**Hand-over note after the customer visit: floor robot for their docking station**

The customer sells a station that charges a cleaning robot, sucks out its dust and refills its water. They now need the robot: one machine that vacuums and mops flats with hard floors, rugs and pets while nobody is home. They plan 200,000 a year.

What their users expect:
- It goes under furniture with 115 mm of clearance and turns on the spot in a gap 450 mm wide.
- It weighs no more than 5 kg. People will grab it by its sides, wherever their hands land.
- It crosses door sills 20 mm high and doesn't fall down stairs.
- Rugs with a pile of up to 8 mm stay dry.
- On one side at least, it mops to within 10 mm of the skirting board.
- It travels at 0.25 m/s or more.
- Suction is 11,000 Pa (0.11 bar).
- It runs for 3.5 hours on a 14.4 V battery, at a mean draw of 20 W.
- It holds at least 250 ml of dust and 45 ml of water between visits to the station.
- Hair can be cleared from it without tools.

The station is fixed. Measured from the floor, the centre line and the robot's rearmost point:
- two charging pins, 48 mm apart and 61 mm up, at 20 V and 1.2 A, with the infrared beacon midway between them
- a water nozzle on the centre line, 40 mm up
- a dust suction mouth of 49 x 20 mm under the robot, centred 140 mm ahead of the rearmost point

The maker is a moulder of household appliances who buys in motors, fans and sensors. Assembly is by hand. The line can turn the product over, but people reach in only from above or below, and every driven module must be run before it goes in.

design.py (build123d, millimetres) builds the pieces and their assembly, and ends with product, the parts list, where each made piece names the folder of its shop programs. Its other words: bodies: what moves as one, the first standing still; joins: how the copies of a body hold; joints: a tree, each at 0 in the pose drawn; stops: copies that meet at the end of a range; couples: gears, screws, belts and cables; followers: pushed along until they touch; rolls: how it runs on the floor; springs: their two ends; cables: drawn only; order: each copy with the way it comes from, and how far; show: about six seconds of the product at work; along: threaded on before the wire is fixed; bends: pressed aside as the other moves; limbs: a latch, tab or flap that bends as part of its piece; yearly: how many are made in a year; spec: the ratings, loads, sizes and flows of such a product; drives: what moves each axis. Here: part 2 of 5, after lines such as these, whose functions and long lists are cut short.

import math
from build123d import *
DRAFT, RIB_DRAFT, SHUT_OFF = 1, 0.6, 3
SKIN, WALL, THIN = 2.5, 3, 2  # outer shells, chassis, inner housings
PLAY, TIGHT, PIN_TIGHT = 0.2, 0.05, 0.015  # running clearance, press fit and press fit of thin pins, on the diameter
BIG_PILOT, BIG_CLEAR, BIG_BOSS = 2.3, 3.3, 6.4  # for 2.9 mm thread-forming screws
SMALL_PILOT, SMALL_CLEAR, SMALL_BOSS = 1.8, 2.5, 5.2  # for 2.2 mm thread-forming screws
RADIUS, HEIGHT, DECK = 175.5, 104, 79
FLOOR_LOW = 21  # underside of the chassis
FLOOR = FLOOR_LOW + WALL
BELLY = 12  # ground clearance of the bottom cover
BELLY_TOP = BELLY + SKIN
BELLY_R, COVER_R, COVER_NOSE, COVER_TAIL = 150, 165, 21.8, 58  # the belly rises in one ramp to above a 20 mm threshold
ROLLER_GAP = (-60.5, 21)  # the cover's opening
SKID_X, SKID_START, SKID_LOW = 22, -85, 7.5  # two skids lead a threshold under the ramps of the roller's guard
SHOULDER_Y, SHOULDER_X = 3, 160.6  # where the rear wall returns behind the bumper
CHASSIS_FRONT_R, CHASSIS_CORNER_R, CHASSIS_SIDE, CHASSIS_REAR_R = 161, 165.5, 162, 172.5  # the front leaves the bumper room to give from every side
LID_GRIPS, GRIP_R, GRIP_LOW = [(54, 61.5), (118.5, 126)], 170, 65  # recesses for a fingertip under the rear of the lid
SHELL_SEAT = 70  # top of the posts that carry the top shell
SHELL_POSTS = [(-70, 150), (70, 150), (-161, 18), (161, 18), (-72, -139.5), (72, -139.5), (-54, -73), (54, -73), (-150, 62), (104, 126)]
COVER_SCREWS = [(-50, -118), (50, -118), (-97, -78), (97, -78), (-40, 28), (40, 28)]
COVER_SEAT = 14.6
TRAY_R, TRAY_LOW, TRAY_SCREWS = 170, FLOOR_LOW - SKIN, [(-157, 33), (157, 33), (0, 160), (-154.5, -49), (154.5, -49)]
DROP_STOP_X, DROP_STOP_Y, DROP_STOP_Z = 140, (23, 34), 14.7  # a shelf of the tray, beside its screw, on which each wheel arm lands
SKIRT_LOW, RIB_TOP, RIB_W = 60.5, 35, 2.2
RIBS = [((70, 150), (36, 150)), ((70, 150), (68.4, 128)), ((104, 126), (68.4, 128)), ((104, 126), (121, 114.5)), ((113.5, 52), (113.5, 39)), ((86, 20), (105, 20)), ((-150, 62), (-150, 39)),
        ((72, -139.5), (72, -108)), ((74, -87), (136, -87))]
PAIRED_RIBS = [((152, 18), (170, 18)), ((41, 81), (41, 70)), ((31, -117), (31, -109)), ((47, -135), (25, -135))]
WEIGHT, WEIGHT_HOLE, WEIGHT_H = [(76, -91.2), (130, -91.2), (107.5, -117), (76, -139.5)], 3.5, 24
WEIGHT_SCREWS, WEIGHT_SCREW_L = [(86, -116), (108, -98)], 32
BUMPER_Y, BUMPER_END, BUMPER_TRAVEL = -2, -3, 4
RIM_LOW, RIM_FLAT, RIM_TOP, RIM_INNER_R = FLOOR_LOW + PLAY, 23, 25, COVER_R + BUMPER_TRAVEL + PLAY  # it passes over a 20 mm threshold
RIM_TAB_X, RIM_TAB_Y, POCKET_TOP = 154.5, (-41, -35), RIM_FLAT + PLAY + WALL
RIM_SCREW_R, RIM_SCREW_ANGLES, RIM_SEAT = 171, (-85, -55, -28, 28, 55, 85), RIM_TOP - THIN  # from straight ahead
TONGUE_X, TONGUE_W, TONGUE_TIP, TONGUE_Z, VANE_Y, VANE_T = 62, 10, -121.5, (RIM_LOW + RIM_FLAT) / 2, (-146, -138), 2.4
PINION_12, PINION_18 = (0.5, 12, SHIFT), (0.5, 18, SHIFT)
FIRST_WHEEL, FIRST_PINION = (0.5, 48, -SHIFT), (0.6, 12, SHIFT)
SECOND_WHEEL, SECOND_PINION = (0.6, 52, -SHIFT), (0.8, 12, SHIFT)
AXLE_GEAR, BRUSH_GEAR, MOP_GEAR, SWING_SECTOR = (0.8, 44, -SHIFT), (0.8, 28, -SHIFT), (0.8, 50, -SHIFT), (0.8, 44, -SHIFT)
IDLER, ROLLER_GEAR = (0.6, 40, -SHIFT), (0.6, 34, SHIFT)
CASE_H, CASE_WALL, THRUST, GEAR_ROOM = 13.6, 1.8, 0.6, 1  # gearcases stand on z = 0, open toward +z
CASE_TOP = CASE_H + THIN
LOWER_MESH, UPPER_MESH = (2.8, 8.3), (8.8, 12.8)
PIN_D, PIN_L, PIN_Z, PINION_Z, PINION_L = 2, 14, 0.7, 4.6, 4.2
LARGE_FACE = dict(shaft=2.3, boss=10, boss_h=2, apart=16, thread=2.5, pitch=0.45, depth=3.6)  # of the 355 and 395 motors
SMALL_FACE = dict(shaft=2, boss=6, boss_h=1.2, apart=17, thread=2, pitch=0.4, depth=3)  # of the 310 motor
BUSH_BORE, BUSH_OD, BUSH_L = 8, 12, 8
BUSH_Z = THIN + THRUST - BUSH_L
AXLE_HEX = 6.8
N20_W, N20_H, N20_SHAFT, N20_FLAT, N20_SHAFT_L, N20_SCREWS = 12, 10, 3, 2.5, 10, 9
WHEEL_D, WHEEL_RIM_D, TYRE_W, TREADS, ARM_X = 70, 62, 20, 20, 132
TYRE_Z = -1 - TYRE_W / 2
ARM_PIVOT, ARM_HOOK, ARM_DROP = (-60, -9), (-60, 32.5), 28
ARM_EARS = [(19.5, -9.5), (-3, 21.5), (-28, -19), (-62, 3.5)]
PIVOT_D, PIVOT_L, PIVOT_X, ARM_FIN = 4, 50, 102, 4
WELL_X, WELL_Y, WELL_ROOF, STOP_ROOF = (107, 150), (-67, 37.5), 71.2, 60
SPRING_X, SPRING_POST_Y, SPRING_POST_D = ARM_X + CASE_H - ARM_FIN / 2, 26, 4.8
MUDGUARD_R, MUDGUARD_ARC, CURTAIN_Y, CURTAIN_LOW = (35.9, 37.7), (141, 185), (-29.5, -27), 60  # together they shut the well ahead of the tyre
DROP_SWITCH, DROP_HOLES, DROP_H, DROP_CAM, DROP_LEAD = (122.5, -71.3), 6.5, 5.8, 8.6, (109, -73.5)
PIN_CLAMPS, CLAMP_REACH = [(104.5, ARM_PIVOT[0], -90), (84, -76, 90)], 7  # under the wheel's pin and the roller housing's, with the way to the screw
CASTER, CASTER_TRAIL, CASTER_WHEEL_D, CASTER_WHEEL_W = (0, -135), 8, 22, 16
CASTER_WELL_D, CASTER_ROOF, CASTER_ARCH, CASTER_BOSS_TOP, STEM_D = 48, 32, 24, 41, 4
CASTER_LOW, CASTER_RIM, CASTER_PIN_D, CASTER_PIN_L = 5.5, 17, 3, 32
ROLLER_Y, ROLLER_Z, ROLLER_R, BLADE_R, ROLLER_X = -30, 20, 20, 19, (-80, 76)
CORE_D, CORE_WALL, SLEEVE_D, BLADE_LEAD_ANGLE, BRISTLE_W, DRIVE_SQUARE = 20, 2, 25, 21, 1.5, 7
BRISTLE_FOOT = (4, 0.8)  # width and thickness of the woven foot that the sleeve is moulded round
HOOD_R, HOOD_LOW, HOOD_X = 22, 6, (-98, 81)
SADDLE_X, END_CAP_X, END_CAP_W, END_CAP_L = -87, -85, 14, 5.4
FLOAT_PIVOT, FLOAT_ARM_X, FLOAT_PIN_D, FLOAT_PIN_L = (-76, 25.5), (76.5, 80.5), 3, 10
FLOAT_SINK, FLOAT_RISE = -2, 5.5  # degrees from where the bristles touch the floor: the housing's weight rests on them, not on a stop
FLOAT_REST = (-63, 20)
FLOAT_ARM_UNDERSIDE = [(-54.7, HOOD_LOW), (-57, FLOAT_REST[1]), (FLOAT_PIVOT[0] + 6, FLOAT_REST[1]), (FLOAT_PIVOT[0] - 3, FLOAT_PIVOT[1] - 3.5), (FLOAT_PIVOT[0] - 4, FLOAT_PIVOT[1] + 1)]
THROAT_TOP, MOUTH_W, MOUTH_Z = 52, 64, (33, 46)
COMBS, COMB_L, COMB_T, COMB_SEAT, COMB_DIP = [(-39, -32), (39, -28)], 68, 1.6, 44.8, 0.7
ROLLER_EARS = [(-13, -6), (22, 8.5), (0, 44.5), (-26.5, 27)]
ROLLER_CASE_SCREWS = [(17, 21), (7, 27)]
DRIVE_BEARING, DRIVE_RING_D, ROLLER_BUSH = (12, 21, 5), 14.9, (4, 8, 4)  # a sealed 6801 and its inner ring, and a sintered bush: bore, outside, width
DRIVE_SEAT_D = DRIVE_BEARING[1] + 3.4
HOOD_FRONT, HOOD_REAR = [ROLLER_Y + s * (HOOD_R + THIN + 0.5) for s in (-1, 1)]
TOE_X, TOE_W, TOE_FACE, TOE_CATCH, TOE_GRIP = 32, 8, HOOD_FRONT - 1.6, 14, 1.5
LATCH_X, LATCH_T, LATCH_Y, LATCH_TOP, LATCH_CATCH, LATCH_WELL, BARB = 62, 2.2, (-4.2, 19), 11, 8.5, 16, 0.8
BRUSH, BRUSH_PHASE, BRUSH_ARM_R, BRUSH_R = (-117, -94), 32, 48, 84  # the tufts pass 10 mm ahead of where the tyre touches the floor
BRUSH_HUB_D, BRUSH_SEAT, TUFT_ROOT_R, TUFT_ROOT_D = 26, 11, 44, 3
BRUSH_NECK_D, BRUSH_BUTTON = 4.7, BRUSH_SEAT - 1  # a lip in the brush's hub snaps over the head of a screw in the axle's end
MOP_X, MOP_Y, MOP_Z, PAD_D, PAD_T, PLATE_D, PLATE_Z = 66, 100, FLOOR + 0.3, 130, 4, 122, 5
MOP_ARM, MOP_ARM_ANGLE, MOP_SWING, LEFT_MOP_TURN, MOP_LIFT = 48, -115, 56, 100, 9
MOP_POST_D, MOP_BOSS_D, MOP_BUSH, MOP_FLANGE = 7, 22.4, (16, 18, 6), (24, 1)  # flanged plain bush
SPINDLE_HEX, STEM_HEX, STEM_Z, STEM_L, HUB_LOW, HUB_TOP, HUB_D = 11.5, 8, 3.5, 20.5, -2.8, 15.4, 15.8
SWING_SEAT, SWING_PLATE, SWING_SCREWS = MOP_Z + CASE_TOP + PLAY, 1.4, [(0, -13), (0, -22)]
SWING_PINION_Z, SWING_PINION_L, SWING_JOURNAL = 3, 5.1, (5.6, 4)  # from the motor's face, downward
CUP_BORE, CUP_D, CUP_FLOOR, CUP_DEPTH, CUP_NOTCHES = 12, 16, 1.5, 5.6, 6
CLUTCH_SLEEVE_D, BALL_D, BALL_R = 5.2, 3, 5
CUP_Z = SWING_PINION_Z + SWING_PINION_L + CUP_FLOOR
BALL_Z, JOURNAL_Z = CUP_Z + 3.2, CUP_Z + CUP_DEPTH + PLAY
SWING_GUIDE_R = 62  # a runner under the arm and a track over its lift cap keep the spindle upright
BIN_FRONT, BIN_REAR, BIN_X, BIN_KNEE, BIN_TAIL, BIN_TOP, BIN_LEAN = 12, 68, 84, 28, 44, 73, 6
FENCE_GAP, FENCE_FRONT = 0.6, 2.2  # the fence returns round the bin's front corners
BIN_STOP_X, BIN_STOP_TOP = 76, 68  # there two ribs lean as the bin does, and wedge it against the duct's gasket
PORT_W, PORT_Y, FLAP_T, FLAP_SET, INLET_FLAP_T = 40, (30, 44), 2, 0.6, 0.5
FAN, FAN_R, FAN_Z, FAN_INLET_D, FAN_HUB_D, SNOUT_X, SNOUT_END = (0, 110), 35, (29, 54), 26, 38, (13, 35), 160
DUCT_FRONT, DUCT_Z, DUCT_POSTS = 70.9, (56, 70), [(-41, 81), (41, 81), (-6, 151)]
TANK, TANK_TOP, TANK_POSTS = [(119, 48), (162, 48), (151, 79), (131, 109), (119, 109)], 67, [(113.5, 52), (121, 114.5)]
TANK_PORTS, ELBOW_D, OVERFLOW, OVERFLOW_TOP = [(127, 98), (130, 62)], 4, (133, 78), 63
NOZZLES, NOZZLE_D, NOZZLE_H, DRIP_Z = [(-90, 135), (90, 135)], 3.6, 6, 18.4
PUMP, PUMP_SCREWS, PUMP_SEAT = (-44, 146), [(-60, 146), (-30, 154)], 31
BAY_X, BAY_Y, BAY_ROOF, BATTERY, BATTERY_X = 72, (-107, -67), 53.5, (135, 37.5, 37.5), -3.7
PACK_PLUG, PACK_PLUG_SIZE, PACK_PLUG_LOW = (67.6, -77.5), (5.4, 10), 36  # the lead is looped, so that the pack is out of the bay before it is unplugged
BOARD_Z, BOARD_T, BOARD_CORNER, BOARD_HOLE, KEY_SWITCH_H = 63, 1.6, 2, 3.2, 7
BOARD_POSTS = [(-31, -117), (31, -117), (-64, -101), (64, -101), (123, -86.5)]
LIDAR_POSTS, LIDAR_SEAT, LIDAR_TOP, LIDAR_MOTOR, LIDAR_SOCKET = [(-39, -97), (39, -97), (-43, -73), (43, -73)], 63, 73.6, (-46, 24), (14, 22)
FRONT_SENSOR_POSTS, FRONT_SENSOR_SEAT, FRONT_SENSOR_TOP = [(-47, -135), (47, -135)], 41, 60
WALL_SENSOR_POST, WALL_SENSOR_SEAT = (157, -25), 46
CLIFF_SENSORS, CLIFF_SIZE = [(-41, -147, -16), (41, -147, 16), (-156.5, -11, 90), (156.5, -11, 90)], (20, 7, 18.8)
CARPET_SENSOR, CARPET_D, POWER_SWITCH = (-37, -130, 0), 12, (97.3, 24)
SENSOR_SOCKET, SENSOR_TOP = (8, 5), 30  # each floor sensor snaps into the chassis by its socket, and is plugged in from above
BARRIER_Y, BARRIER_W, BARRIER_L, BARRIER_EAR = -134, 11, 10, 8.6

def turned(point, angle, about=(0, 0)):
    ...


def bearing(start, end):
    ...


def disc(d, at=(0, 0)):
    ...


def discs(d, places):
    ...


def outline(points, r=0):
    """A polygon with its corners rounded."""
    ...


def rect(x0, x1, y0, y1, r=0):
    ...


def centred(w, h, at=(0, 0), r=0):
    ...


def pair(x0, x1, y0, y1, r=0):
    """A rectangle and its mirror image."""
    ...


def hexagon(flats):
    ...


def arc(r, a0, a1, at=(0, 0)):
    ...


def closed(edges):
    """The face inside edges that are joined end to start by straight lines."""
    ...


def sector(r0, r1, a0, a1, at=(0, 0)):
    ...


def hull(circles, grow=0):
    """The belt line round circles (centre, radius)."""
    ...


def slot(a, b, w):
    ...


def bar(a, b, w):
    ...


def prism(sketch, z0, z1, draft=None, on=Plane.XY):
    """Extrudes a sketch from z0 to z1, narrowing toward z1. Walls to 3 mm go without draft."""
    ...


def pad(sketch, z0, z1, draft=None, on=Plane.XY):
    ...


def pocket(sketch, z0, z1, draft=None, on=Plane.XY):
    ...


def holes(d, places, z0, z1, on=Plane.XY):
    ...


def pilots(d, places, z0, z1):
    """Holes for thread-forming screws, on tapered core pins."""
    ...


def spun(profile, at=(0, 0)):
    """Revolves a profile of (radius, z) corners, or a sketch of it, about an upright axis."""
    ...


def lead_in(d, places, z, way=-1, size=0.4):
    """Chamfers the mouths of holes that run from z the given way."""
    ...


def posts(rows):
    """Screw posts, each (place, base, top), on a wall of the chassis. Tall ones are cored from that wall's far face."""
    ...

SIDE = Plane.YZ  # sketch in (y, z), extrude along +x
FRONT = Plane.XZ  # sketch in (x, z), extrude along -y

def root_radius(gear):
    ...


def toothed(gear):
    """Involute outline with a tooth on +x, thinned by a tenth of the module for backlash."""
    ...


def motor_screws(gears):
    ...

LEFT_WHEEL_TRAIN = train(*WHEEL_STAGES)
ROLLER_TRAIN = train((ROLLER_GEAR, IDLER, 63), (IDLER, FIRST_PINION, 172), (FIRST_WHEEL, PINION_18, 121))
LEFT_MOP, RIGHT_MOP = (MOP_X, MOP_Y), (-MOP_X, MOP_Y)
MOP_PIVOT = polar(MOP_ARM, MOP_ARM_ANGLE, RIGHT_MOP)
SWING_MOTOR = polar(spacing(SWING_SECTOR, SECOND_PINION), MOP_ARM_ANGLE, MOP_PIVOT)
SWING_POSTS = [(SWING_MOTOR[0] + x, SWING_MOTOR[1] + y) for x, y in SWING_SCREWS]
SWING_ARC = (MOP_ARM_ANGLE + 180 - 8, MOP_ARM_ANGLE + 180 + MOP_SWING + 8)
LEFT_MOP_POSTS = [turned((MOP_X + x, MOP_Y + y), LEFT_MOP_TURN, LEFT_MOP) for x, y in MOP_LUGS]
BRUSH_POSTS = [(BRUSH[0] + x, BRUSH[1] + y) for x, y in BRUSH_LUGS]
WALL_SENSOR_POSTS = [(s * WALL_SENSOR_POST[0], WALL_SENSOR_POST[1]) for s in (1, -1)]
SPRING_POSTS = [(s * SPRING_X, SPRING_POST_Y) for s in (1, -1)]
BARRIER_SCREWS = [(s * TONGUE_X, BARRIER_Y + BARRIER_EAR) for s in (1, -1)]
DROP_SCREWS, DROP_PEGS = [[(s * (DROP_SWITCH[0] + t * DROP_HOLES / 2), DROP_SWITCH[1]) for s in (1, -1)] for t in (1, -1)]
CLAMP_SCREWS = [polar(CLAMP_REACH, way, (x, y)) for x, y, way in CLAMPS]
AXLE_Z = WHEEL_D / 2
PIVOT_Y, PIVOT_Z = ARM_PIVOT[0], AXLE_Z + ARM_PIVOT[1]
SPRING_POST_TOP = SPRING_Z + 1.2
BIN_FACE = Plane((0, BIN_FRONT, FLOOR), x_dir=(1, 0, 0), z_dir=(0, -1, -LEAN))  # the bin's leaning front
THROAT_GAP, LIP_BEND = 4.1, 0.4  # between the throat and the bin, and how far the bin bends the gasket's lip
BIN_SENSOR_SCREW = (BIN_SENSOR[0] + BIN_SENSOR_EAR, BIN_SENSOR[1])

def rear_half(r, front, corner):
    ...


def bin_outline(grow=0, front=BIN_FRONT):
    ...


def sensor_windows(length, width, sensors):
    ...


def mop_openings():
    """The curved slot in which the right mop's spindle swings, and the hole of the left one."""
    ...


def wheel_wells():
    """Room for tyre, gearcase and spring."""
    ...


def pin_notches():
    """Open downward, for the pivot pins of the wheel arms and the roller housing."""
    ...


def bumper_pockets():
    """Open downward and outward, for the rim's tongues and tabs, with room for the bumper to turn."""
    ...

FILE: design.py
def make_chassis():
    (well_in, well_out), (well_front, well_rear), (bay_front, bay_rear) = WELL_X, WELL_Y, BAY_Y
    bay, bay_top = rect(-BAY_X, BAY_X, bay_front, bay_rear, 1.5), BAY_ROOF + WALL
    middle, nose = (0, BUMPER_Y), disc(2 * CHASSIS_FRONT_R - PLAY, (0, BUMPER_Y))
    bay_wall = rect(-BAY_X - WALL, BAY_X + WALL, bay_front - WALL, bay_rear + WALL, 4)
    with BuildPart() as chassis:
        pad([disc(2 * CHASSIS_FRONT_R, middle), rear_half(CHASSIS_REAR_R, SHOULDER_Y + SKIN + 0.5, 2.5), *pair(well_in, CHASSIS_SIDE, well_front - WALL, 10)], FLOOR_LOW, FLOOR)
        # battery bay, caster well and wheel wells
        pad([bay_wall, disc(CASTER_WELL_D + 2 * WALL, CASTER), centred(29, 5, (0, bay_front - WALL - 1))], FLOOR, CASTER_ROOF + WALL)
        pad(rect(-BAY_X - WALL + 0.2, BAY_X + WALL - 0.2, bay_front - WALL + 0.2, bay_rear + WALL - 0.2, 3.8), CASTER_ROOF + WALL, bay_top)
        pad(bay_wall - bay, FLOOR_LOW, BELLY_TOP + PLAY, RIB_DRAFT)
        pad(pair(well_in - WALL, ARM_X + 4, -25, well_rear + WALL), FLOOR, WELL_ROOF + SKIN)
        pad(pair(ARM_X, well_out + WALL, 12, well_rear + WALL), FLOOR, STOP_ROOF + WALL)
        pad(pair(well_in - WALL, well_out + WALL, well_front - WALL, 20), FLOOR, 42)
        pad(pair(well_out - 2, well_out + WALL - 0.4, PIVOT_Y + 4, 19), 42, STOP_ROOF - 1, RIB_DRAFT)
        pad(pair(well_out + 1, well_out + 5.6, PIVOT_Y - 4.3, PIVOT_Y + 4.3), FLOOR, PIVOT_Z + 4.4)
        pad(pair(FLOAT_ARM_X[1] + 0.3, FLOAT_ARM_X[1] + 8.5, FLOAT_PIVOT[0] - 4, FLOAT_PIVOT[0] + CLAMP_REACH + 3), FLOOR, FLOAT_PIVOT[1] + 4)
        pad([r & nose for r in pair(TONGUE_X - 8.5, TONGUE_X + 8.5, -RADIUS, bay_front - 1)] + pair(well_out + 1, CHASSIS_SIDE - 0.1, RIM_TAB_Y[0] - 5, RIM_TAB_Y[1] + 8), FLOOR, POCKET_TOP)
        pocket([sector(CHASSIS_CORNER_R, RADIUS + 5, a - 12, a + 12, middle) for a in (-20, -160)], FLOOR_LOW, STOP_ROOF, -RIB_DRAFT)
        pocket(bay, FLOOR_LOW, BAY_ROOF)
        pad([rect(BATTERY_X + BATTERY[0] / 2 + PLAY, BAY_X + 1, y, y + 2.2) for y in (bay_front + 2, bay_rear - 4)], BAY_ROOF, FLOOR, RIB_DRAFT)  # between them lies the pack's lead
        pocket(disc(CASTER_WELL_D, CASTER), FLOOR_LOW, CASTER_ROOF)
        add(wheel_wells() + prism(pair(FLOAT_ARM_X[1] + 17, ARM_X - 2, well_front, -24), FLOOR_LOW, WELL_ROOF + SKIN, -RIB_DRAFT), mode=Mode.SUBTRACT)  # and for the motors
        pad(pair(well_in + 1.5, ARM_X - 0.5, CURTAIN_Y[0], -22), WELL_ROOF, WELL_ROOF + SKIN)
        pad(pair(well_in + 1.5, ARM_X - 0.5, *CURTAIN_Y), WELL_ROOF, CURTAIN_LOW, RIB_DRAFT)
        # opening for the roller housing and its two arms
        pocket([rect(-100, 100, bay_rear + WALL + 0.5, 2), rect(-66, 66, 0, BIN_FRONT + 2), *pair(FLOAT_ARM_X[0] - 0.5, FLOAT_ARM_X[1] + 0.3, FLOAT_PIVOT[0] - 5, -60)], FLOOR_LOW, FLOOR)
        # saddles for the pivot pins, closed from below by screwed clamps and by the tray
        pad(pair(PIVOT_X - 2.4, well_in + 0.7, well_front - 2.8, PIVOT_Y + 4), FLOOR_LOW, PIVOT_Z + 4.4, RIB_DRAFT)
        add(pin_notches(), mode=Mode.SUBTRACT)
        holes(SMALL_PILOT, CLAMP_SCREWS, FLOOR_LOW, FLOOR_LOW + 6.4)
        # stiffening rims, the bin's fence and stops, and the fan's seat
        pad([sector(CHASSIS_REAR_R - 0.4 - WALL, CHASSIS_REAR_R - 0.4, a, b) for a, b in ((10, 15), (54, 64), (118, 134), (146, 154), (161, 170))], FLOOR, GRIP_LOW - SKIN - 0.5, RIB_DRAFT)
        pad([sector(RADIUS - 7.2, RADIUS - SKIN - PLAY - 2, a, b) for a, b in ((70, 76), (85, 95), (104, 110))], FLOOR, FLOOR + 3)
        pad([sector(CHASSIS_FRONT_R - 2.4, CHASSIS_FRONT_R - 0.1, a, b, middle) for a, b in ((-109, -99), (-81, -71))], FLOOR, RIB_TOP, RIB_DRAFT)
        pad(sector(CHASSIS_FRONT_R - 0.1 - WALL, CHASSIS_FRONT_R - 0.1, -60, -31, middle), FLOOR, SKIRT_LOW - 0.5, RIB_DRAFT)
        pad([bar(a, b, RIB_W) for a, b in RIBS + [((s * a[0], a[1]), (s * b[0], b[1])) for a, b in PAIRED_RIBS for s in (1, -1)]], FLOOR, RIB_TOP, RIB_DRAFT)
        pad([sector(FAN_R + 1.2, FAN_R + 1.2 + WALL, a, b, FAN) for a, b in ((106, 245), (295, 370))], FLOOR, FAN_Z[1], RIB_DRAFT)
        outer, inner = [bin_outline(FENCE_GAP + grow, FENCE_FRONT + WALL + FENCE_GAP) for grow in (WALL, 0)]
        pad(outer - inner - rect(-BIN_STOP_X, BIN_STOP_X, 0, BIN_FRONT), FLOOR, DUCT_Z[0] - 0.5, RIB_DRAFT)
        add([rib - bin_body(0) for rib in prism(pair(BIN_STOP_X, BIN_STOP_X + WALL, FENCE_FRONT, BIN_FRONT), FLOOR, BIN_STOP_TOP, RIB_DRAFT)])
        pad(disc(61, FAN) - disc(57, FAN), FLOOR, FLOOR + 3)
        pad([rect(x, x + 2.2, 146, SNOUT_END + 2) for x in (SNOUT_X[0] - 2.4, SNOUT_X[1] + 0.2)], FLOOR, 44, RIB_DRAFT)
        pocket(rect(-PORT_W / 2 - 4.5, PORT_W / 2 + 4.5, PORT_Y[0] - 4.5, PORT_Y[1] + 9, 3), FLOOR_LOW, FLOOR)
        # mop spindles, the swing pivot, the side brush and the caster stem
        pocket([*mop_openings(), disc(BUSH_OD + 4.4, BRUSH)], FLOOR_LOW, FLOOR)
        pad(disc(12, MOP_PIVOT), FLOOR, MOP_Z)
        pad(sector(SWING_GUIDE_R - 1.2, SWING_GUIDE_R + 1.2, *SWING_ARC, MOP_PIVOT), FLOOR, MOP_Z)
        pad(disc(MOP_POST_D, MOP_PIVOT), MOP_Z, MOP_Z + CASE_H + PLAY, RIB_DRAFT)
        pilots(BIG_PILOT, [MOP_PIVOT], MOP_Z + CASE_H + PLAY, MOP_Z)
        journal_d, journal_top = SWING_JOURNAL[0], SWING_SEAT + SWING_PLATE - JOURNAL_Z - PLAY
        pad(disc(journal_d + 3.8, SWING_MOTOR), FLOOR, journal_top)
        pocket(disc(journal_d + 0.4, SWING_MOTOR), journal_top, FLOOR_LOW, RIB_DRAFT)
        pad(disc(9, CASTER), CASTER_ROOF + WALL, CASTER_BOSS_TOP)
        holes(STEM_D + PLAY, [CASTER], CASTER_ROOF, CASTER_BOSS_TOP)
        lead_in(STEM_D + PLAY, [CASTER], CASTER_ROOF, 1)
        # screw posts
        lug = CASE_H - THIN
        seats = ((SHELL_POSTS, SHELL_SEAT), (BOARD_POSTS + LIDAR_POSTS, BOARD_Z), (DUCT_POSTS, DUCT_Z[1] - THIN), (TANK_POSTS, TANK_TOP - THIN), (SWING_POSTS, SWING_SEAT),
                 (FRONT_SENSOR_POSTS, FRONT_SENSOR_SEAT), (WALL_SENSOR_POSTS, WALL_SENSOR_SEAT), (LEFT_MOP_POSTS, MOP_Z + lug), (BRUSH_POSTS, FLOOR + lug), (PUMP_SCREWS, PUMP_SEAT))
        posts([((x, y), bay_top if abs(x) < BAY_X and bay_front < y < bay_rear else FLOOR, top) for places, top in seats for x, y in places])
        pad(discs(SPRING_POST_D, SPRING_POSTS), STOP_ROOF + WALL, SPRING_POST_TOP, RIB_DRAFT)
        holes(SMALL_PILOT, SPRING_POSTS, SPRING_POST_TOP, STOP_ROOF + 1.5)
        pad(discs(BIG_BOSS, TRAY_SCREWS), FLOOR, FLOOR + 5.8)
        holes(BIG_PILOT, TRAY_SCREWS, FLOOR_LOW, FLOOR + 4.6)
        pad(discs(BIG_BOSS + 0.2, COVER_SCREWS), FLOOR_LOW, COVER_SEAT + THIN)
        holes(BIG_PILOT, COVER_SCREWS, COVER_SEAT + THIN, FLOOR - 0.9)
        pad(discs(BIG_BOSS + 0.2, WEIGHT_SCREWS), FLOOR_LOW, BELLY_TOP + 1)
        holes(BIG_PILOT, WEIGHT_SCREWS, BELLY_TOP + 1, FLOOR)
        # bumper guides, spring channels and sensor seats
        add(bumper_pockets(), mode=Mode.SUBTRACT)
        pocket(pair(TONGUE_X - 2.9, TONGUE_X + 2.9, TONGUE_TIP - 0.4, bay_front - WALL), FLOOR_LOW, TONGUE_Z + BUMPER_SPRING[1] / 2 + 0.1)
        pocket(pair(TONGUE_X - VANE_T / 2 - 0.3, TONGUE_X + VANE_T / 2 + 0.3, VANE_Y[0], VANE_Y[1] + BUMPER_TRAVEL + 0.6), RIM_FLAT + PLAY, POCKET_TOP, 0)
        pad([centred(BARRIER_W + 3, BARRIER_L + 3, (x, BARRIER_Y)) - centred(BARRIER_W + PLAY, BARRIER_L + PLAY, (x, BARRIER_Y)) - centred(4, 10, (x, BARRIER_Y - 6))
             for x in (TONGUE_X, -TONGUE_X)] + discs(SMALL_BOSS, BARRIER_SCREWS), POCKET_TOP, POCKET_TOP + 3, 0)
        holes(SMALL_PILOT, BARRIER_SCREWS, POCKET_TOP + 3, POCKET_TOP - 2.1)
        pocket(sensor_windows(*[size + PLAY for size in SENSOR_SOCKET], [*CLIFF_SENSORS, CARPET_SENSOR]), FLOOR_LOW, FLOOR)
        pad(disc(SMALL_BOSS, BIN_SENSOR_SCREW), FLOOR, FLOOR + 3)
        holes(SMALL_PILOT, [BIN_SENSOR_SCREW], FLOOR + 3, FLOOR_LOW + 0.9)
        pad(discs(2 - PLAY, DROP_PEGS), FLOOR_LOW, FLOOR_LOW - 3)
        pad(discs(4.6, DROP_SCREWS), FLOOR, FLOOR + 3)
        holes(1.5, DROP_SCREWS, FLOOR_LOW, FLOOR_LOW + 4.8)
        pocket([centred(6, 6, (s * DROP_LEAD[0], DROP_LEAD[1]), 1) for s in (1, -1)], FLOOR_LOW, FLOOR)
        # a hose spigot and a drip lip over each pad, a hole for the tank's overflow, and a window for the pack's connector
        pad(discs(NOZZLE_D, NOZZLES), FLOOR, FLOOR + NOZZLE_H, RIB_DRAFT)
        pad(discs(NOZZLE_D, NOZZLES), FLOOR_LOW, DRIP_Z)
        pocket(discs(1.6, NOZZLES), DRIP_Z, FLOOR + NOZZLE_H, RIB_DRAFT)
        holes(9, [OVERFLOW], FLOOR_LOW, FLOOR)
        pocket(centred(*[size + PLAY for size in PACK_PLUG_SIZE], PACK_PLUG), BAY_ROOF, bay_top)
    return chassis.part


def pad_sweep(grow=0):
    """What the two mop pads cover, the right one at both ends of its swing."""
    return discs(PAD_D + 5 + 2 * grow, [LEFT_MOP, *[turned(RIGHT_MOP, MOP_SWING * k, MOP_PIVOT) for k in (0, 1)]])


def make_bottom_cover():
    """The battery's door and the robot's skid."""
    middle, (gap_front, gap_rear), lip = (0, BUMPER_Y), ROLLER_GAP, CHASSIS_FRONT_R + 0.3
    tongues = pair(TONGUE_X - TONGUE_W / 2 - 1.5, TONGUE_X + TONGUE_W / 2 + 1.5, -RADIUS, -140)
    with BuildPart() as cover:
        add(spun([(0, BELLY), (BELLY_R, BELLY), (COVER_R, COVER_NOSE), (COVER_R, RIM_FLAT), (lip, RIM_FLAT), (lip, FLOOR_LOW), (lip - 1.8, FLOOR_LOW), (BELLY_R - 0.7, BELLY_TOP), (0, BELLY_TOP)], middle))
        wall = (rect(-100, 100, 24, COVER_TAIL) - pad_sweep()) - (rect(-101, 101, 23, COVER_TAIL - THIN) - pad_sweep(THIN))
        pad(wall, BELLY_TOP, TRAY_LOW, RIB_DRAFT)
        port = rect(-PORT_W / 2 - 4.5, PORT_W / 2 + 4.5, PORT_Y[0] - 4.5, PORT_Y[1] + 1.5, 3)
        pad(rect(-PORT_W / 2 - 6.5, PORT_W / 2 + 6.5, PORT_Y[0] - 6.5, PORT_Y[1]), BELLY_TOP, FLOOR_LOW - PLAY, RIB_DRAFT)  # collar that leads the dock's suction to the bin
        pocket(rect(-PORT_W / 2 - 4.5, PORT_W / 2 + 4.5, PORT_Y[0], PORT_Y[1] + 0.1), TRAY_LOW, FLOOR_LOW)
        openings = [rect(-RADIUS, RADIUS, COVER_TAIL, RADIUS), *pair(100, RADIUS, WELL_Y[1] + 3, COVER_TAIL + 1), *pad_sweep(), rect(-99, 100, gap_front, gap_rear, 2),
                    *pair(LATCH_X - 7, LATCH_X + LATCH_WELL + 6, 0, gap_rear + 4, 2), *pair(WELL_X[0] + 1, ARM_X, -46, WELL_Y[1] + 5), *pair(ARM_X - 2, RADIUS, -55, WELL_Y[1] + 5),
                    *pair(ARM_X + 1.5, RADIUS, WELL_Y[0] - WALL - 0.3, 0), disc(CASTER_WELL_D, CASTER), disc(BRUSH_HUB_D + 3, BRUSH),
                    *sensor_windows(CLIFF_SIZE[0] - 4.6, CLIFF_SIZE[1] + PLAY, CLIFF_SENSORS[:2]), disc(CARPET_D - 2, CARPET_SENSOR[:2]), *discs(4.2, DROP_SCREWS)]
        pocket(openings, BELLY, RIM_FLAT, 0)
        pocket(port, BELLY, FLOOR_LOW, -RIB_DRAFT)
        # the lip is notched for the rim's tongues and screws, and beside the side brush
        notches = [sector(lip + 1.9, RADIUS, a - 93, a - 87, middle) for a in RIM_SCREW_ANGLES[1:-1]] + [r - disc(2 * lip + 2, middle) for r in tongues]
        pocket([*notches, sector(lip - 0.8, RADIUS, bearing(middle, BRUSH) - 7, bearing(middle, BRUSH) + 4, middle)], BELLY, RIM_FLAT, 0)
        pocket(tongues, FLOOR_LOW, RIM_FLAT)
        skid = outline([(SKID_START, BELLY), (gap_front - 2.5, SKID_LOW), (gap_front, SKID_LOW), (gap_front, BELLY)])
        add([rib & prism(skid, -RADIUS, RADIUS, 0, SIDE)[0] for rib in prism(pair(SKID_X - 1.1, SKID_X + 1.1, SKID_START - 1, gap_front - 0.1), BELLY, SKID_LOW)])
        # rests for the roller arms, and runners under the bumper's tongues and springs
        pad(pair(FLOAT_ARM_X[0], FLOAT_ARM_X[1], FLOAT_REST[0] - 1, FLOAT_REST[0] + 1), BELLY_TOP, turned((FLOAT_REST[0] + 1, FLOAT_REST[1]), FLOAT_SINK, FLOAT_PIVOT)[1], RIB_DRAFT)
        pad(pair(TONGUE_X - 4, TONGUE_X + 4, TONGUE_TIP - 5, TONGUE_TIP - 3.2), BELLY_TOP, RIM_LOW - PLAY, RIB_DRAFT)
        pad(pair(TONGUE_X - 1, TONGUE_X + 1, TONGUE_TIP - 4, BAY_Y[0] - WALL - 0.5), BELLY_TOP, TONGUE_Z - BUMPER_SPRING[1] / 2 - PLAY, RIB_DRAFT)
        pad(discs(10.4, COVER_SCREWS), BELLY_TOP, COVER_SEAT + THIN)
        holes(6.6, COVER_SCREWS, BELLY, COVER_SEAT)
        holes(BIG_CLEAR, COVER_SCREWS, COVER_SEAT, COVER_SEAT + THIN)
    return cover.part


TRAY_WELL_X = WELL_X[1] + PLAY


def over_drop_stops():
    """The room above the two shelves, through which the mould reaches them."""
    return prism(pair(DROP_STOP_X - 3, TRAY_WELL_X, DROP_STOP_Y[0] - 3, DROP_STOP_Y[1] + 3), TRAY_LOW, DROP_STOP_Z, SHUT_OFF)


def make_mop_tray():
    """Keeps the pads' spray off the chassis. A strip outside each wheel holds the pivot pin's end and the bumper's tab, and stops the wheel's drop.."""
    half = [(27, 54), (27, 40), (46, 30), (WELL_X[0] - 4, 30), (WELL_X[0] - 4, WELL_Y[1] + 3.5), (TRAY_WELL_X, WELL_Y[1] + 3.5), (TRAY_WELL_X, PIVOT_Y - 4), (CHASSIS_SIDE, PIVOT_Y - 4),
            (CHASSIS_SIDE, 10), (RADIUS, 24), (RADIUS, RADIUS)]
    edge = disc(2 * CHASSIS_CORNER_R, (0, BUMPER_Y)) + (disc(2 * TRAY_R) & rect(-RADIUS, RADIUS, 0, RADIUS))
    with BuildPart() as tray:
        pad(outline(half + [(-x, y) for x, y in half[::-1]], 2) & edge, FLOOR_LOW, TRAY_LOW)
        pad(pair(DROP_STOP_X, TRAY_WELL_X + SKIN, *DROP_STOP_Y), TRAY_LOW, DROP_STOP_Z - SKIN)
        add(over_drop_stops(), mode=Mode.SUBTRACT)
        pad(pair(TRAY_WELL_X, PIVOT_X + PIVOT_L + 0.1, PIVOT_Y - 1.7, PIVOT_Y + 1.7), FLOOR_LOW, PIVOT_Z - PIVOT_D / 2 - 0.05)
        pocket([*mop_openings(), *discs(7, NOZZLES), disc(11, OVERFLOW), *discs(BIG_CLEAR, TRAY_SCREWS), *sensor_windows(CLIFF_SIZE[0] + 0.4, CLIFF_SIZE[1] + 0.4, CLIFF_SENSORS[2:])], FLOOR_LOW, TRAY_LOW)
    return tray.part


def make_pin_clamp():
    """Lies under the chassis at z = 0."""
    with BuildPart() as clamp:
        pad(rect(-2.4, CLAMP_REACH + 2.8, -2.7, 2.7, 1), 0, -THIN)
        pad(centred(2.8, 4), 0, PIVOT_Z - PIVOT_D / 2 - 0.05 - FLOOR_LOW)
        holes(SMALL_CLEAR, [(CLAMP_REACH, 0)], 0, -THIN)
    return clamp.part


def make_nose_weight():
    with BuildPart() as block:
        pad(outline(WEIGHT, 2), 0, WEIGHT_H, 0)
        holes(WEIGHT_HOLE, WEIGHT_SCREWS, 0, WEIGHT_H)
    return block.part


# ---- Gears and gearcases
def pinion(gear, face=LARGE_FACE):
    with BuildPart() as part:
        pad(toothed(gear), 0, PINION_L, 0)
        holes(face["shaft"] - TIGHT, [(0, 0)], 0, PINION_L)
    return part.part


def make_small_pinion():
    return pinion(PINION_12)


def make_brush_pinion():
    return pinion(PINION_12, SMALL_FACE)


def make_large_pinion():
    return pinion(PINION_18)


def gear_disc(gear, z0, z1, hub_d):
    """A toothed rim on a 2 mm web, which lies on the z0 side."""
    pad(toothed(gear), z0, z1, 0)
    pocket(disc(2 * root_radius(gear) - 3.6) - disc(hub_d), z1, z0 + math.copysign(THIN, z1 - z0))


def make_first_gear():
    with BuildPart() as gear:
        gear_disc(FIRST_WHEEL, LOWER_MESH[1], LOWER_MESH[1] - 3, 5)
        pad(toothed(FIRST_PINION), LOWER_MESH[1], UPPER_MESH[1], 0)
        pad(disc(5), LOWER_MESH[1] - 3, LOWER_MESH[0])
        holes(PIN_D + 0.1, [(0, 0)], LOWER_MESH[0], UPPER_MESH[1])
    return gear.part


def make_second_gear():
    with BuildPart() as gear:
        gear_disc(SECOND_WHEEL, *UPPER_MESH, 6)
        pad(toothed(SECOND_PINION), LOWER_MESH[0], UPPER_MESH[0], 0)
        holes(PIN_D + 0.1, [(0, 0)], LOWER_MESH[0], UPPER_MESH[1])
    return gear.part


def make_idler_gear():
    with BuildPart() as gear:
        gear_disc(IDLER, *UPPER_MESH, 5)
        pad(disc(5), UPPER_MESH[0], LOWER_MESH[0])
        holes(PIN_D + 0.1, [(0, 0)], LOWER_MESH[0], UPPER_MESH[1])
    return gear.part


def stub_axle(end):
    """A journal through the bush that ends in a hexagon with a screw hole."""
    pad(disc(BUSH_BORE - 0.08), LOWER_MESH[0], BUSH_Z + 0.5, 0)
    pad(hexagon(AXLE_HEX), BUSH_Z + 0.5, end, RIB_DRAFT)
    pilots(BIG_PILOT, [(0, 0)], end, end + 10)


def make_axle_gear():
    with BuildPart() as gear:
        gear_disc(AXLE_GEAR, *LOWER_MESH, 8)
        stub_axle(TYRE_Z - 4)
        pad(disc(8), LOWER_MESH[1], UPPER_MESH[1])
        pad(disc(6), UPPER_MESH[1], CASE_TOP)
        pocket(disc(3.4), CASE_TOP, TYRE_Z + 8, RIB_DRAFT)
    return gear.part


def make_brush_gear():
    with BuildPart() as gear:
        gear_disc(BRUSH_GEAR, *LOWER_MESH, 8)
        stub_axle(BRUSH_BUTTON - FLOOR)
        pocket([disc(AXLE_HEX + 2) - disc(BRUSH_NECK_D), disc(3)], BRUSH_BUTTON - FLOOR, BRUSH_SEAT - FLOOR)  # a neck for the brush's lip
        pocket(disc(3.4), LOWER_MESH[1], BRUSH_SEAT - FLOOR + 12)
    return gear.part


def make_roller_gear():
    bore, _, width = DRIVE_BEARING
    with BuildPart() as gear:
        gear_disc(ROLLER_GEAR, *UPPER_MESH, 7.6)
        pad(disc(bore + 2), UPPER_MESH[0], width)
        pad(disc(bore + 0.03), width, -THIN, 0)
        chamfer(gear.faces().sort_by(Axis.Z)[0].edges(), 0.3)
        pad(disc(ROLLER_BUSH[0] - 0.06), UPPER_MESH[1], CASE_TOP + 1, 0)
        pocket(centred(DRIVE_SQUARE + 0.2, DRIVE_SQUARE + 0.2), -THIN, UPPER_MESH[0] + 1, RIB_DRAFT)
    return gear.part


def make_mop_gear():
    with BuildPart() as gear:
        gear_disc(MOP_GEAR, *LOWER_MESH, HUB_D)
        pad(disc(HUB_D), HUB_LOW, HUB_TOP, 0)
        chamfer(gear.faces().sort_by(Axis.Z)[0].edges(), 0.3)
        pocket(hexagon(SPINDLE_HEX + PLAY), HUB_LOW, HUB_TOP, RIB_DRAFT)
    return gear.part


def d_bore():
    return disc(N20_SHAFT - TIGHT) - rect(-2, 2, N20_FLAT - N20_SHAFT / 2, 2)

def make_swing_pinion():
    """With its cup; the motor's face is z = 0."""
    root, apex = SWING_PINION_Z + SWING_PINION_L, BALL_R + BALL_D / math.sqrt(2) + 0.04
    notch = outline([(apex - 2, -2), (apex - 0.4, -0.4), (apex - 0.4, 0.4), (apex - 2, 2)])
    with BuildPart() as gear:
        pad(toothed(SECOND_PINION), SWING_PINION_Z, root, 0)
        pad(disc(CUP_D), CUP_Z + CUP_DEPTH, root, RIB_DRAFT)
        pocket(disc(CUP_BORE) + [Rot(0, 0, 360 * k / CUP_NOTCHES) * notch for k in range(CUP_NOTCHES)], CUP_Z + CUP_DEPTH, CUP_Z, RIB_DRAFT)
        pocket(disc(CLUTCH_SLEEVE_D + PLAY), CUP_Z, SWING_PINION_Z, RIB_DRAFT)
    return gear.part


def ball_bore():
    return prism(disc(BALL_D + 0.15, (0, BALL_Z)), -CUP_D, CUP_D, 0, SIDE)[0]


def make_clutch_hub():
    (journal_d, journal_l), top = SWING_JOURNAL, CUP_Z + 0.1
    with BuildPart() as hub:
        pad(disc(CLUTCH_SLEEVE_D), top, SWING_PLATE + PLAY, RIB_DRAFT)
        pad(disc(CUP_BORE - 0.4) & centred(CUP_D, 6.4), top, JOURNAL_Z, RIB_DRAFT)
        pad(disc(journal_d), JOURNAL_Z, JOURNAL_Z + journal_l, RIB_DRAFT)
        pocket(d_bore(), SWING_PLATE + PLAY, N20_SHAFT_L + 0.1, 0)
        pocket(disc(2.4), JOURNAL_Z + journal_l, JOURNAL_Z + 0.4)
        add(ball_bore(), mode=Mode.SUBTRACT)
    return hub.part


def case_walls(gears, ears):
    """Floor, wall and screw ears of a gearcase."""
    pad([hull(gears["room"], CASE_WALL), *discs(SMALL_BOSS, ears)], CASE_H, 0)


def case_room(gears, ears):
    """Hollows a gearcase and gives it its holes for gear pins and screws."""
    pins = gears["centres"][1:-1]
    pocket(hull(gears["room"]), CASE_H, THIN)
    pad(discs(5, pins), THIN, THIN + THRUST)
    holes(PIN_D - PIN_TIGHT, pins, PIN_Z, THIN + THRUST)
    pilots(SMALL_PILOT, ears, CASE_H, 3)


def case_lid(gears, ears):
    """A gearcase's cover, located by a lip."""
    pins = gears["centres"][1:-1]
    pad([hull(gears["room"], CASE_WALL), *discs(SMALL_BOSS, ears)], CASE_H, CASE_TOP)
    pad([hull(gears["room"], -0.1) - hull(gears["room"], -1.3), *discs(5, pins)], CASE_H, CASE_H - THRUST)
    holes(PIN_D + 0.1, pins, CASE_H - THRUST, PIN_Z + PIN_L + PLAY)
    holes(SMALL_CLEAR, ears, CASE_H, CASE_TOP)


def motor_seat(gears, z):
    holes(gears["face"]["boss"] + 0.1, gears["centres"][-1:], z, z + THIN)
    holes(gears["face"]["thread"] + 0.3, motor_screws(gears), z, z + THIN)


def bush_seat():
    pad(disc(BUSH_OD + 4), 0, BUSH_Z)
    holes(BUSH_OD - TIGHT, [(0, 0)], BUSH_Z, THIN)
    pocket(disc(BUSH_OD - TIGHT), BUSH_Z + 2.4, THIN, -RIB_DRAFT)
    lead_in(BUSH_OD + TIGHT, [(0, 0)], THIN)


def case_lugs(gears, lugs):
    """Screw lugs at the rim, each tied to the nearest gear's wall."""
    pad([slot(at, min(gears["room"], key=lambda c: math.dist(c[0], at) - c[1])[0], 7) for at in lugs], CASE_H, CASE_H - THIN)
    holes(BIG_CLEAR, lugs, CASE_H, CASE_H - THIN)


# ---- Wheel modules
def make_left_wheel_arm():
    gears, (hook_x, hook_y) = LEFT_WHEEL_TRAIN, ARM_HOOK
    inboard = WELL_X[0] + 1 - ARM_X
    landing = [turned((y, DROP_STOP_Z - AXLE_Z), ARM_DROP, ARM_PIVOT) for y in (8, 29)]
    with BuildPart() as arm:
        case_walls(gears, ARM_EARS)
        pad(hull([(ARM_PIVOT, 5), (gears["centres"][2], 9)]), CASE_H, CASE_H - WALL)
        pad(bar(ARM_PIVOT, gears["centres"][3], 2.4), CASE_H, 0)
        pad(disc(10, ARM_PIVOT), CASE_H, inboard)
        pad(slot(ARM_PIVOT, (ARM_PIVOT[0], ARM_PIVOT[1] - DROP_CAM), 3.2), CASE_H, DROP_SWITCH[0] + 1.5 - ARM_X, RIB_DRAFT)
        pad(sector(*MUDGUARD_R, *MUDGUARD_ARC), 0, inboard + 1, RIB_DRAFT)
        # the horn takes the spring's hook; the tail stops the arm at both ends of its travel
        horn = [(hook_x + 12, 20), (hook_x + 2, hook_y - 4), (hook_x + 2, hook_y + 3.5), (hook_x - 4.5, hook_y + 3.5), (hook_x - 4.5, hook_y + 1), (hook_x - 2.5, hook_y + 0.6),
                (hook_x - 2.5, hook_y - 0.6), (hook_x - 4.5, hook_y - 1.5), (hook_x - 3, 12)]
        tail = [*landing, (landing[1][0] - 2, STOP_ROOF - AXLE_Z), (13, STOP_ROOF - AXLE_Z), (2, 16)]
        pad([outline(horn), outline(tail)], CASE_H, CASE_H - ARM_FIN)
        case_room(gears, ARM_EARS)
        motor_seat(gears, 0)
        bush_seat()
        holes(PIVOT_D + PLAY, [ARM_PIVOT], inboard, inboard + 8)
        pocket(disc(PIVOT_D + 0.9, ARM_PIVOT), CASE_H, inboard + 8, RIB_DRAFT)
    return arm.part


def make_right_wheel_arm():
    left = make_left_wheel_arm()
    with BuildPart() as arm:
        mirror(left, Plane.YZ)
    return arm.part


def make_left_wheel_cover():
    with BuildPart() as cover:
        pad(hull([(ARM_PIVOT, 5), (LEFT_WHEEL_TRAIN["centres"][2], 9)]), CASE_H, CASE_TOP)
        case_lid(LEFT_WHEEL_TRAIN, ARM_EARS)
        pad(disc(10), CASE_H, CASE_H - THRUST)
        pad([disc(10), disc(8, ARM_PIVOT)], CASE_TOP, CASE_TOP + 2.1)
        holes(6 + PLAY, [(0, 0)], CASE_H - THRUST, CASE_TOP + 0.5)
        holes(PIVOT_D + PLAY, [ARM_PIVOT], CASE_H, CASE_TOP + 2.1)
    return cover.part


def make_right_wheel_cover():
    left = make_left_wheel_cover()
    with BuildPart() as cover:
        mirror(left, Plane.YZ)
    return cover.part


def make_wheel():
    face, back, seat = TYRE_Z - TYRE_W / 2, TYRE_Z + TYRE_W / 2, TYRE_Z - 4
    with BuildPart() as wheel:
        pad(disc(WHEEL_RIM_D), back, face, RIB_DRAFT)
        pocket(disc(WHEEL_RIM_D - 2 * SKIN), back, face + THIN)
        pad(disc(12.4), face + THIN, BUSH_Z - PLAY)
        pad([Rot(0, 0, a) * rect(5, WHEEL_RIM_D / 2 - 1.5, -0.8, 0.8) for a in range(0, 360, 60)], face + THIN, TYRE_Z, RIB_DRAFT)
        pocket(hexagon(AXLE_HEX + 0.1), BUSH_Z - PLAY, seat, RIB_DRAFT)
        pocket(disc(7), face, seat - THIN)
        holes(BIG_CLEAR, [(0, 0)], seat - THIN, seat)
    return wheel.part


def make_tyre():
    """Two staggered rows of blocks, moulded over the wheel."""
    face, back, pitch = TYRE_Z - TYRE_W / 2, TYRE_Z + TYRE_W / 2, 360 / TREADS
    with BuildPart() as tyre:
        for end, turn in ((face, 0), (back, pitch / 2)):
            tread = [arc(WHEEL_D / 2 - 1.5 * (k % 2), turn + (k / 2 - (0.3, 0.16)[k % 2]) * pitch, turn + (k / 2 + (0.3, 0.16)[k % 2]) * pitch) for k in range(2 * TREADS)]
            pad(closed(tread), TYRE_Z, end, 0)
        pocket(disc(WHEEL_RIM_D), back, face, RIB_DRAFT)
    return tyre.part


# ---- Caster
def caster_arch(grow=0, low=CASTER_LOW):
    return prism(centred(CASTER_WHEEL_W + 0.8 + 2 * grow, CASTER_WHEEL_D + 2 + 2 * grow, (0, CASTER_TRAIL), 3 + grow), low, CASTER_ARCH + grow)[0]


def make_caster_fork():
    """A dish whose leading side is a ramp for thresholds."""
    low, top = CASTER_LOW, CASTER_ARCH

    def dish(*circles):
        return Solid.make_loft([Pos(0, y, z) * Wire.make_circle(r) for y, z, r in circles], ruled=True)

    with BuildPart() as fork:
        add(dish((CASTER_TRAIL, low, 14.5), (0, CASTER_RIM, 22.8), (0, top, 23)))
        add(dish((CASTER_TRAIL - 0.5, low + THIN, 13.2), (0.3, CASTER_RIM + 0.8, 20.6), (0, top, 21)), mode=Mode.SUBTRACT)
        add(caster_arch(THIN, low) & dish((CASTER_TRAIL - 0.2, low + 0.5, 14.2), (0, CASTER_RIM + 0.4, 22.4), (0, CASTER_ROOF, 23)))
        pad(disc(9), top + THIN, CASTER_ROOF - 0.5)
        pad(disc(6.6), CASTER_ROOF - 0.5, CASTER_ROOF)  # a small thrust face swivels easily
        add(caster_arch(), mode=Mode.SUBTRACT)
        holes(STEM_D - TIGHT, [(0, 0)], top, CASTER_ROOF)
        holes(CASTER_PIN_D - TIGHT, [(CASTER_TRAIL, CASTER_WHEEL_D / 2)], -25, 25, SIDE)
    return fork.part


def make_caster_wheel():
    r, half = CASTER_WHEEL_D / 2, CASTER_WHEEL_W / 2
    with BuildPart() as wheel:
        add(spun(closed([Edge.make_three_point_arc((r - 2, -half, 0), (r, 0, 0), (r - 2, half, 0)), Edge.make_line((0, half, 0), (0, -half, 0))])))
        for way in (1, -1):
            pocket(disc(2 * r - 7) - disc(7), way * half, way)
            pocket(disc(CASTER_PIN_D + 0.35), way * half, 0, RIB_DRAFT)
    return wheel.part


STEM_HEAD_D, STEM_HEAD_H = 7, 1.4
STEM_GROOVE = (3.2, CASTER_BOSS_TOP + 0.5 - CASTER_ARCH, 0.65)  # for a DIN 6799 clip: diameter, height, width
STEM_LENGTH = STEM_GROOVE[1] + 3


def make_caster_stem():
    d, z, w = STEM_GROOVE
    with BuildPart() as stem:
        pad(disc(STEM_HEAD_D), -STEM_HEAD_H, 0)
        pad(disc(STEM_D), 0, STEM_LENGTH, 0)
        chamfer(stem.faces().sort_by(Axis.Z)[-1].edges(), 0.4)
        pocket(disc(STEM_D + 1) - disc(d), z, z + w)
    return stem.part


# ---- Roller module
def hood_arch(r):
    """The hood's section in (y, z): a half round on legs that spread by 2 degrees."""
    spread = r / math.cos(math.radians(2)) + (ROLLER_Z - HOOD_LOW) * math.tan(math.radians(2))
    return closed([arc(r, 2, 178, (ROLLER_Y, ROLLER_Z)), Edge.make_line((ROLLER_Y - spread, HOOD_LOW, 0), (ROLLER_Y + spread, HOOD_LOW, 0))])


def throat(inset):
    """The funnel from the hood to the bin, whose rear leans as the bin's front does."""
    half = [(60 - inset, -22 + inset), (60 - inset, -8 - inset / 2), (40 - inset, 13 - inset / 2)]
    funnel = prism(outline(half + [(-x, y) for x, y in half[::-1]]), HOOD_LOW, THROAT_TOP - inset)[0]
    return funnel - prism(centred(200, 200), THROAT_GAP + inset, -30, 0, BIN_FACE)[0]


def mouth_prism():
    return prism(rect(-MOUTH_W / 2, MOUTH_W / 2, *MOUTH_Z, 3), -2, -60, -RIB_DRAFT, FRONT)[0]


def gearcase_holes():
    """For the gearcase's spigot and its two screws."""
    screws = discs(SMALL_PILOT, [(ROLLER_Y + y, ROLLER_Z + z) for y, z in ROLLER_CASE_SCREWS])
    return prism(disc(DRIVE_SEAT_D + 0.3, (ROLLER_Y, ROLLER_Z)), HOOD_X[1] - 3, HOOD_X[1] + 1, 0, SIDE) + prism(screws, HOOD_X[1] - 5, HOOD_X[1] + 1, 0, SIDE)


def float_pin_holes():
    return [prism(disc(FLOAT_PIN_D - TIGHT, FLOAT_PIVOT), s * (FLOAT_ARM_X[0] - 0.5), s * 140, 0, SIDE)[0] for s in (1, -1)]


def brush_room(grow=0):
    """What the side brush's arms sweep."""
    return prism(disc(2 * (BRUSH_ARM_R + 1.4 + grow), BRUSH), HOOD_LOW - THIN, THROAT_TOP, -DRAFT)[0]


def make_roller_housing():
    (x0, x1), (pivot_y, pivot_z), centre = HOOD_X, FLOAT_PIVOT, (ROLLER_Y, ROLLER_Z)
    stop = turned((BIN_FRONT + 5, FLOOR_LOW), -FLOAT_RISE, FLOAT_PIVOT)
    with BuildPart() as housing:
        pad(hood_arch(HOOD_R + THIN), x0, x1, 0, SIDE)
        add(prism(rect(x0, x1 + 5, -70, 10), HOOD_LOW, THROAT_TOP), mode=Mode.INTERSECT)
        add(brush_room(), mode=Mode.SUBTRACT)
        add(throat(0))
        pad([centred(COMB_L + 4, COMB_T + 3.4, at) for at in COMBS], ROLLER_Z + HOOD_R, COMB_SEAT)
        # bracket for the gearcase, trailing arms, stop fins and the catches of the guard
        bracket = outline([(-28.5, 40), (-27.5, 50.5), (-19, 50.5), (-9.3, 44), (-8, 28)])
        add(prism(bracket, x1 - 5, x1, 0, SIDE)[0] & prism(rect(x1 - 4.3, x1 + 5, -40, 0), 28, THROAT_TOP, RIB_DRAFT)[0])
        arm = [(-52, HOOD_LOW), *FLOAT_ARM_UNDERSIDE, (pivot_y - 2, pivot_z + 4), (-46, 36)]
        for s in (1, -1):
            add(prism(outline(arm), s * 70, s * 90, 0, SIDE)[0] & prism(rect(s * FLOAT_ARM_X[0], s * FLOAT_ARM_X[1], -90, -40), HOOD_LOW, 40, RIB_DRAFT)[0])
        pad(pair(9, 11, 8, stop[0]), HOOD_LOW, stop[1])
        pad(pair(TOE_X - TOE_W / 2 - 0.4, TOE_X + TOE_W / 2 + 0.4, TOE_FACE + PLAY, HOOD_FRONT + 1.5), HOOD_LOW, TOE_CATCH, RIB_DRAFT)
        pad(pair(LATCH_X + LATCH_T + PLAY, LATCH_X + LATCH_T + 5, HOOD_REAR - 1.5, LATCH_Y[0] + 3.2), HOOD_LOW, LATCH_CATCH)
        # brush chamber, and beyond a saddle the room of the end cap
        chamber = prism(hood_arch(HOOD_R), x0, x1, 0, SIDE)[0] - brush_room(THIN)
        add([chamber & box for box in prism([rect(SADDLE_X, x1 - THIN, -70, 10), rect(x0 + THIN, SADDLE_X - THIN, -70, 10)], HOOD_LOW, THROAT_TOP, RIB_DRAFT)] + [throat(THIN)], mode=Mode.SUBTRACT)
        pocket(hull([(centre, END_CAP_W / 2 + 0.1), ((ROLLER_Y, 0), END_CAP_W / 2 + 0.5)]), SADDLE_X + 1, SADDLE_X - 4, 0, SIDE)
        pocket([centred(COMB_L + 0.1, COMB_T + 0.1, at) for at in COMBS], COMB_SEAT, ROLLER_Z + HOOD_R - 2, 0)
        add([mouth_prism(), *gearcase_holes(), *float_pin_holes()], mode=Mode.SUBTRACT)
    return housing.part


def make_roller_gearcase():
    _, outer, width = DRIVE_BEARING
    with BuildPart() as case:
        case_walls(ROLLER_TRAIN, ROLLER_EARS)
        case_room(ROLLER_TRAIN, ROLLER_EARS)
        motor_seat(ROLLER_TRAIN, 0)
        pad(disc(DRIVE_SEAT_D), 0, -THIN)
        pad(disc(DRIVE_SEAT_D + 0.6), THIN, width)
        holes(outer - TIGHT, [(0, 0)], 0, width)
        pocket(disc(outer - TIGHT), 2.4, width, -DRAFT)
        holes(DRIVE_RING_D + 0.8, [(0, 0)], -THIN, 0)
        lead_in(outer, [(0, 0)], width)
        holes(SMALL_CLEAR, ROLLER_CASE_SCREWS, 0, THIN)
    return case.part


def make_roller_gear_cover():
    (_, outer, width), low = ROLLER_BUSH, CASE_H - THRUST
    with BuildPart() as cover:
        case_lid(ROLLER_TRAIN, ROLLER_EARS)
        pad(disc(outer + 3.6), CASE_H, low)
        pad(disc(outer + 3.6), CASE_TOP, low + width + 1.2)
        holes(outer - TIGHT, [(0, 0)], low, low + width)
        lead_in(outer, [(0, 0)], low, 1, 0.3)
    return cover.part


ROLLER_L = ROLLER_X[1] - ROLLER_X[0]
BLADE_L = ROLLER_L / 2 - 2
BLADE_TWIST = math.degrees(BLADE_L * math.tan(math.radians(BLADE_LEAD_ANGLE)) / ROLLER_R)
BRISTLE_ROOT = CORE_D / 2 + 0.8


def vee(section):
    """Twists a section out from the roller's middle to both ends, as a V."""
    half = Solid.extrude_linear_with_rotation(Rot(0, 0, 45 - BLADE_TWIST / 2) * section, (0, 0, 0), (0, 0, BLADE_L), BLADE_TWIST)
    return [half, half.mirror(Plane.XY)]


def make_roller_core():
    with BuildPart() as core:
        pad(disc(CORE_D) - disc(CORE_D - 2 * CORE_WALL), -ROLLER_L / 2, ROLLER_L / 2, 0)
    return core.part


def bristle_section():
    (width, thickness), half = BRISTLE_FOOT, BRISTLE_W / 2
    side = [(width / 2, BRISTLE_ROOT), (width / 2, BRISTLE_ROOT + thickness), (half, BRISTLE_ROOT + thickness), (half, ROLLER_R)]
    return outline(side + [(-x, y) for x, y in side[::-1]])


def make_roller_blades():
    """A sleeve with two blades, moulded round the core and the feet of the bristle rows."""
    with BuildPart() as sleeve:
        pad(disc(SLEEVE_D), -BLADE_L, BLADE_L, 0, Plane.XY.rotated((0, 0, -20)))
        for turn in (0, 180):
            add(vee(Rot(0, 0, turn) * rect(SLEEVE_D / 2 - 1, BLADE_R, -0.8, 0.8)))
            add(vee(Rot(0, 0, turn) * bristle_section()), mode=Mode.SUBTRACT)
        holes(CORE_D, [(0, 0)], -ROLLER_L / 2, ROLLER_L / 2)
    return sleeve.part


def make_bristle_row():
    with BuildPart() as row:
        add(vee(bristle_section()))
    return row.part


def core_plug():
    """A flange on z = 0 with a hollow spigot that is glued into the core."""
    pad(disc(SLEEVE_D - 1), 0, 1.5)
    pad(disc(CORE_D - 2 * CORE_WALL - 0.06), 0, -8, RIB_DRAFT)
    pocket(disc(CORE_D - 2 * CORE_WALL - 3.6), -8, -0.5)


def make_roller_drive_end():
    with BuildPart() as end:
        core_plug()
        pad(centred(DRIVE_SQUARE, DRIVE_SQUARE, r=0.6), 1.5, 8)
        chamfer(end.faces().sort_by(Axis.Z)[-1].edges(), 0.4)
        pocket(disc(3.6), -0.5, 6)
    return end.part


def make_roller_idler_end():
    with BuildPart() as end:
        core_plug()
        pad(disc(6.5), -0.5, -5)
        pad(disc(6.5), 1.5, 4.6)
        pad(disc(4.2), 4.6, 5.5)
        holes(3 - TIGHT, [(0, 0)], 5.5, -3.5)
    return end.part


def make_roller_end_cap():
    """Holds the idler bearing 683, and sits in the housing's saddle."""
    half = END_CAP_W / 2
    with BuildPart() as cap:
        pad(closed([arc(half, 0, 180), Edge.make_line((-half, -half, 0), (half, -half, 0))]), 0, END_CAP_L, RIB_DRAFT)
        pocket(disc(7 - TIGHT), 0, 3.5, 0)
        pocket(disc(5.6), 3.5, END_CAP_L - 1.4)
    return cap.part


def make_comb():
    """Lies flat: teeth toward -y that dip into the bristles, a head that rests on the housing, and a barbed arm at each end."""
    hood, half, head = ROLLER_Z + HOOD_R - COMB_SEAT, COMB_L / 2, 3.5
    tip, root = ROLLER_Z + ROLLER_R - COMB_DIP - COMB_SEAT, hood + 0.4
    teeth = [p for x in range(-28, 29, 4) for p in ((x - 1.2, root), (x - 0.5, tip), (x + 0.5, tip), (x + 1.2, root))]
    end = [(half - 2.4, root), (half - 2.4, 2), (half - 1.2, 2), (half - 1.2, hood - 2), (half - 0.3, hood - 2), (half + 0.5, hood - 0.5), (half + 0.5, hood - 0.2), (half, hood - 0.2),
           (half, 0), (half + 1.5, 0), (half + 1.5, 1), (half, 1), (half, head)]
    with BuildPart() as comb:
        pad(outline([*teeth, *end, *[(-x, y) for x, y in end[::-1]]]), -COMB_T / 2, COMB_T / 2)
    return comb.part


GUARD_LOW, SLOT_Y = HOOD_LOW - THIN, (ROLLER_Y - 16, ROLLER_Y + 16)


def latch_window(root, plate, barb, grip):
    """The section of the steel that reaches through a plate to form a latch's barb, from the latch's inner face."""
    return [(0, plate), (0, root), (-0.1, barb), (-grip - 0.3, barb), (-grip - 0.7, root), (-grip - 0.7, plate)]


def guard_toe_windows():
    steel = prism(outline([(TOE_FACE - u, z) for u, z in latch_window(HOOD_LOW, GUARD_LOW, TOE_CATCH + 0.05, TOE_GRIP)]), -RADIUS, RADIUS, 0, SIDE)[0]
    return [steel & sides for sides in prism([centred(TOE_W + 1.4, 10, (s * TOE_X, TOE_FACE)) for s in (1, -1)], GUARD_LOW, TOE_CATCH + 1, SHUT_OFF)]


def under_guard_barbs():
    face = LATCH_X + LATCH_T
    return prism(pair(face, face + BARB + 1, LATCH_Y[0] - 0.4, LATCH_Y[0] + 3.4), GUARD_LOW, LATCH_CATCH + 0.05, SHUT_OFF)


def guard_noses(section, half=1.1):
    return [prism(outline(section), s * TOE_X - half, s * TOE_X + half, 0, SIDE)[0] for s in (1, -1)]
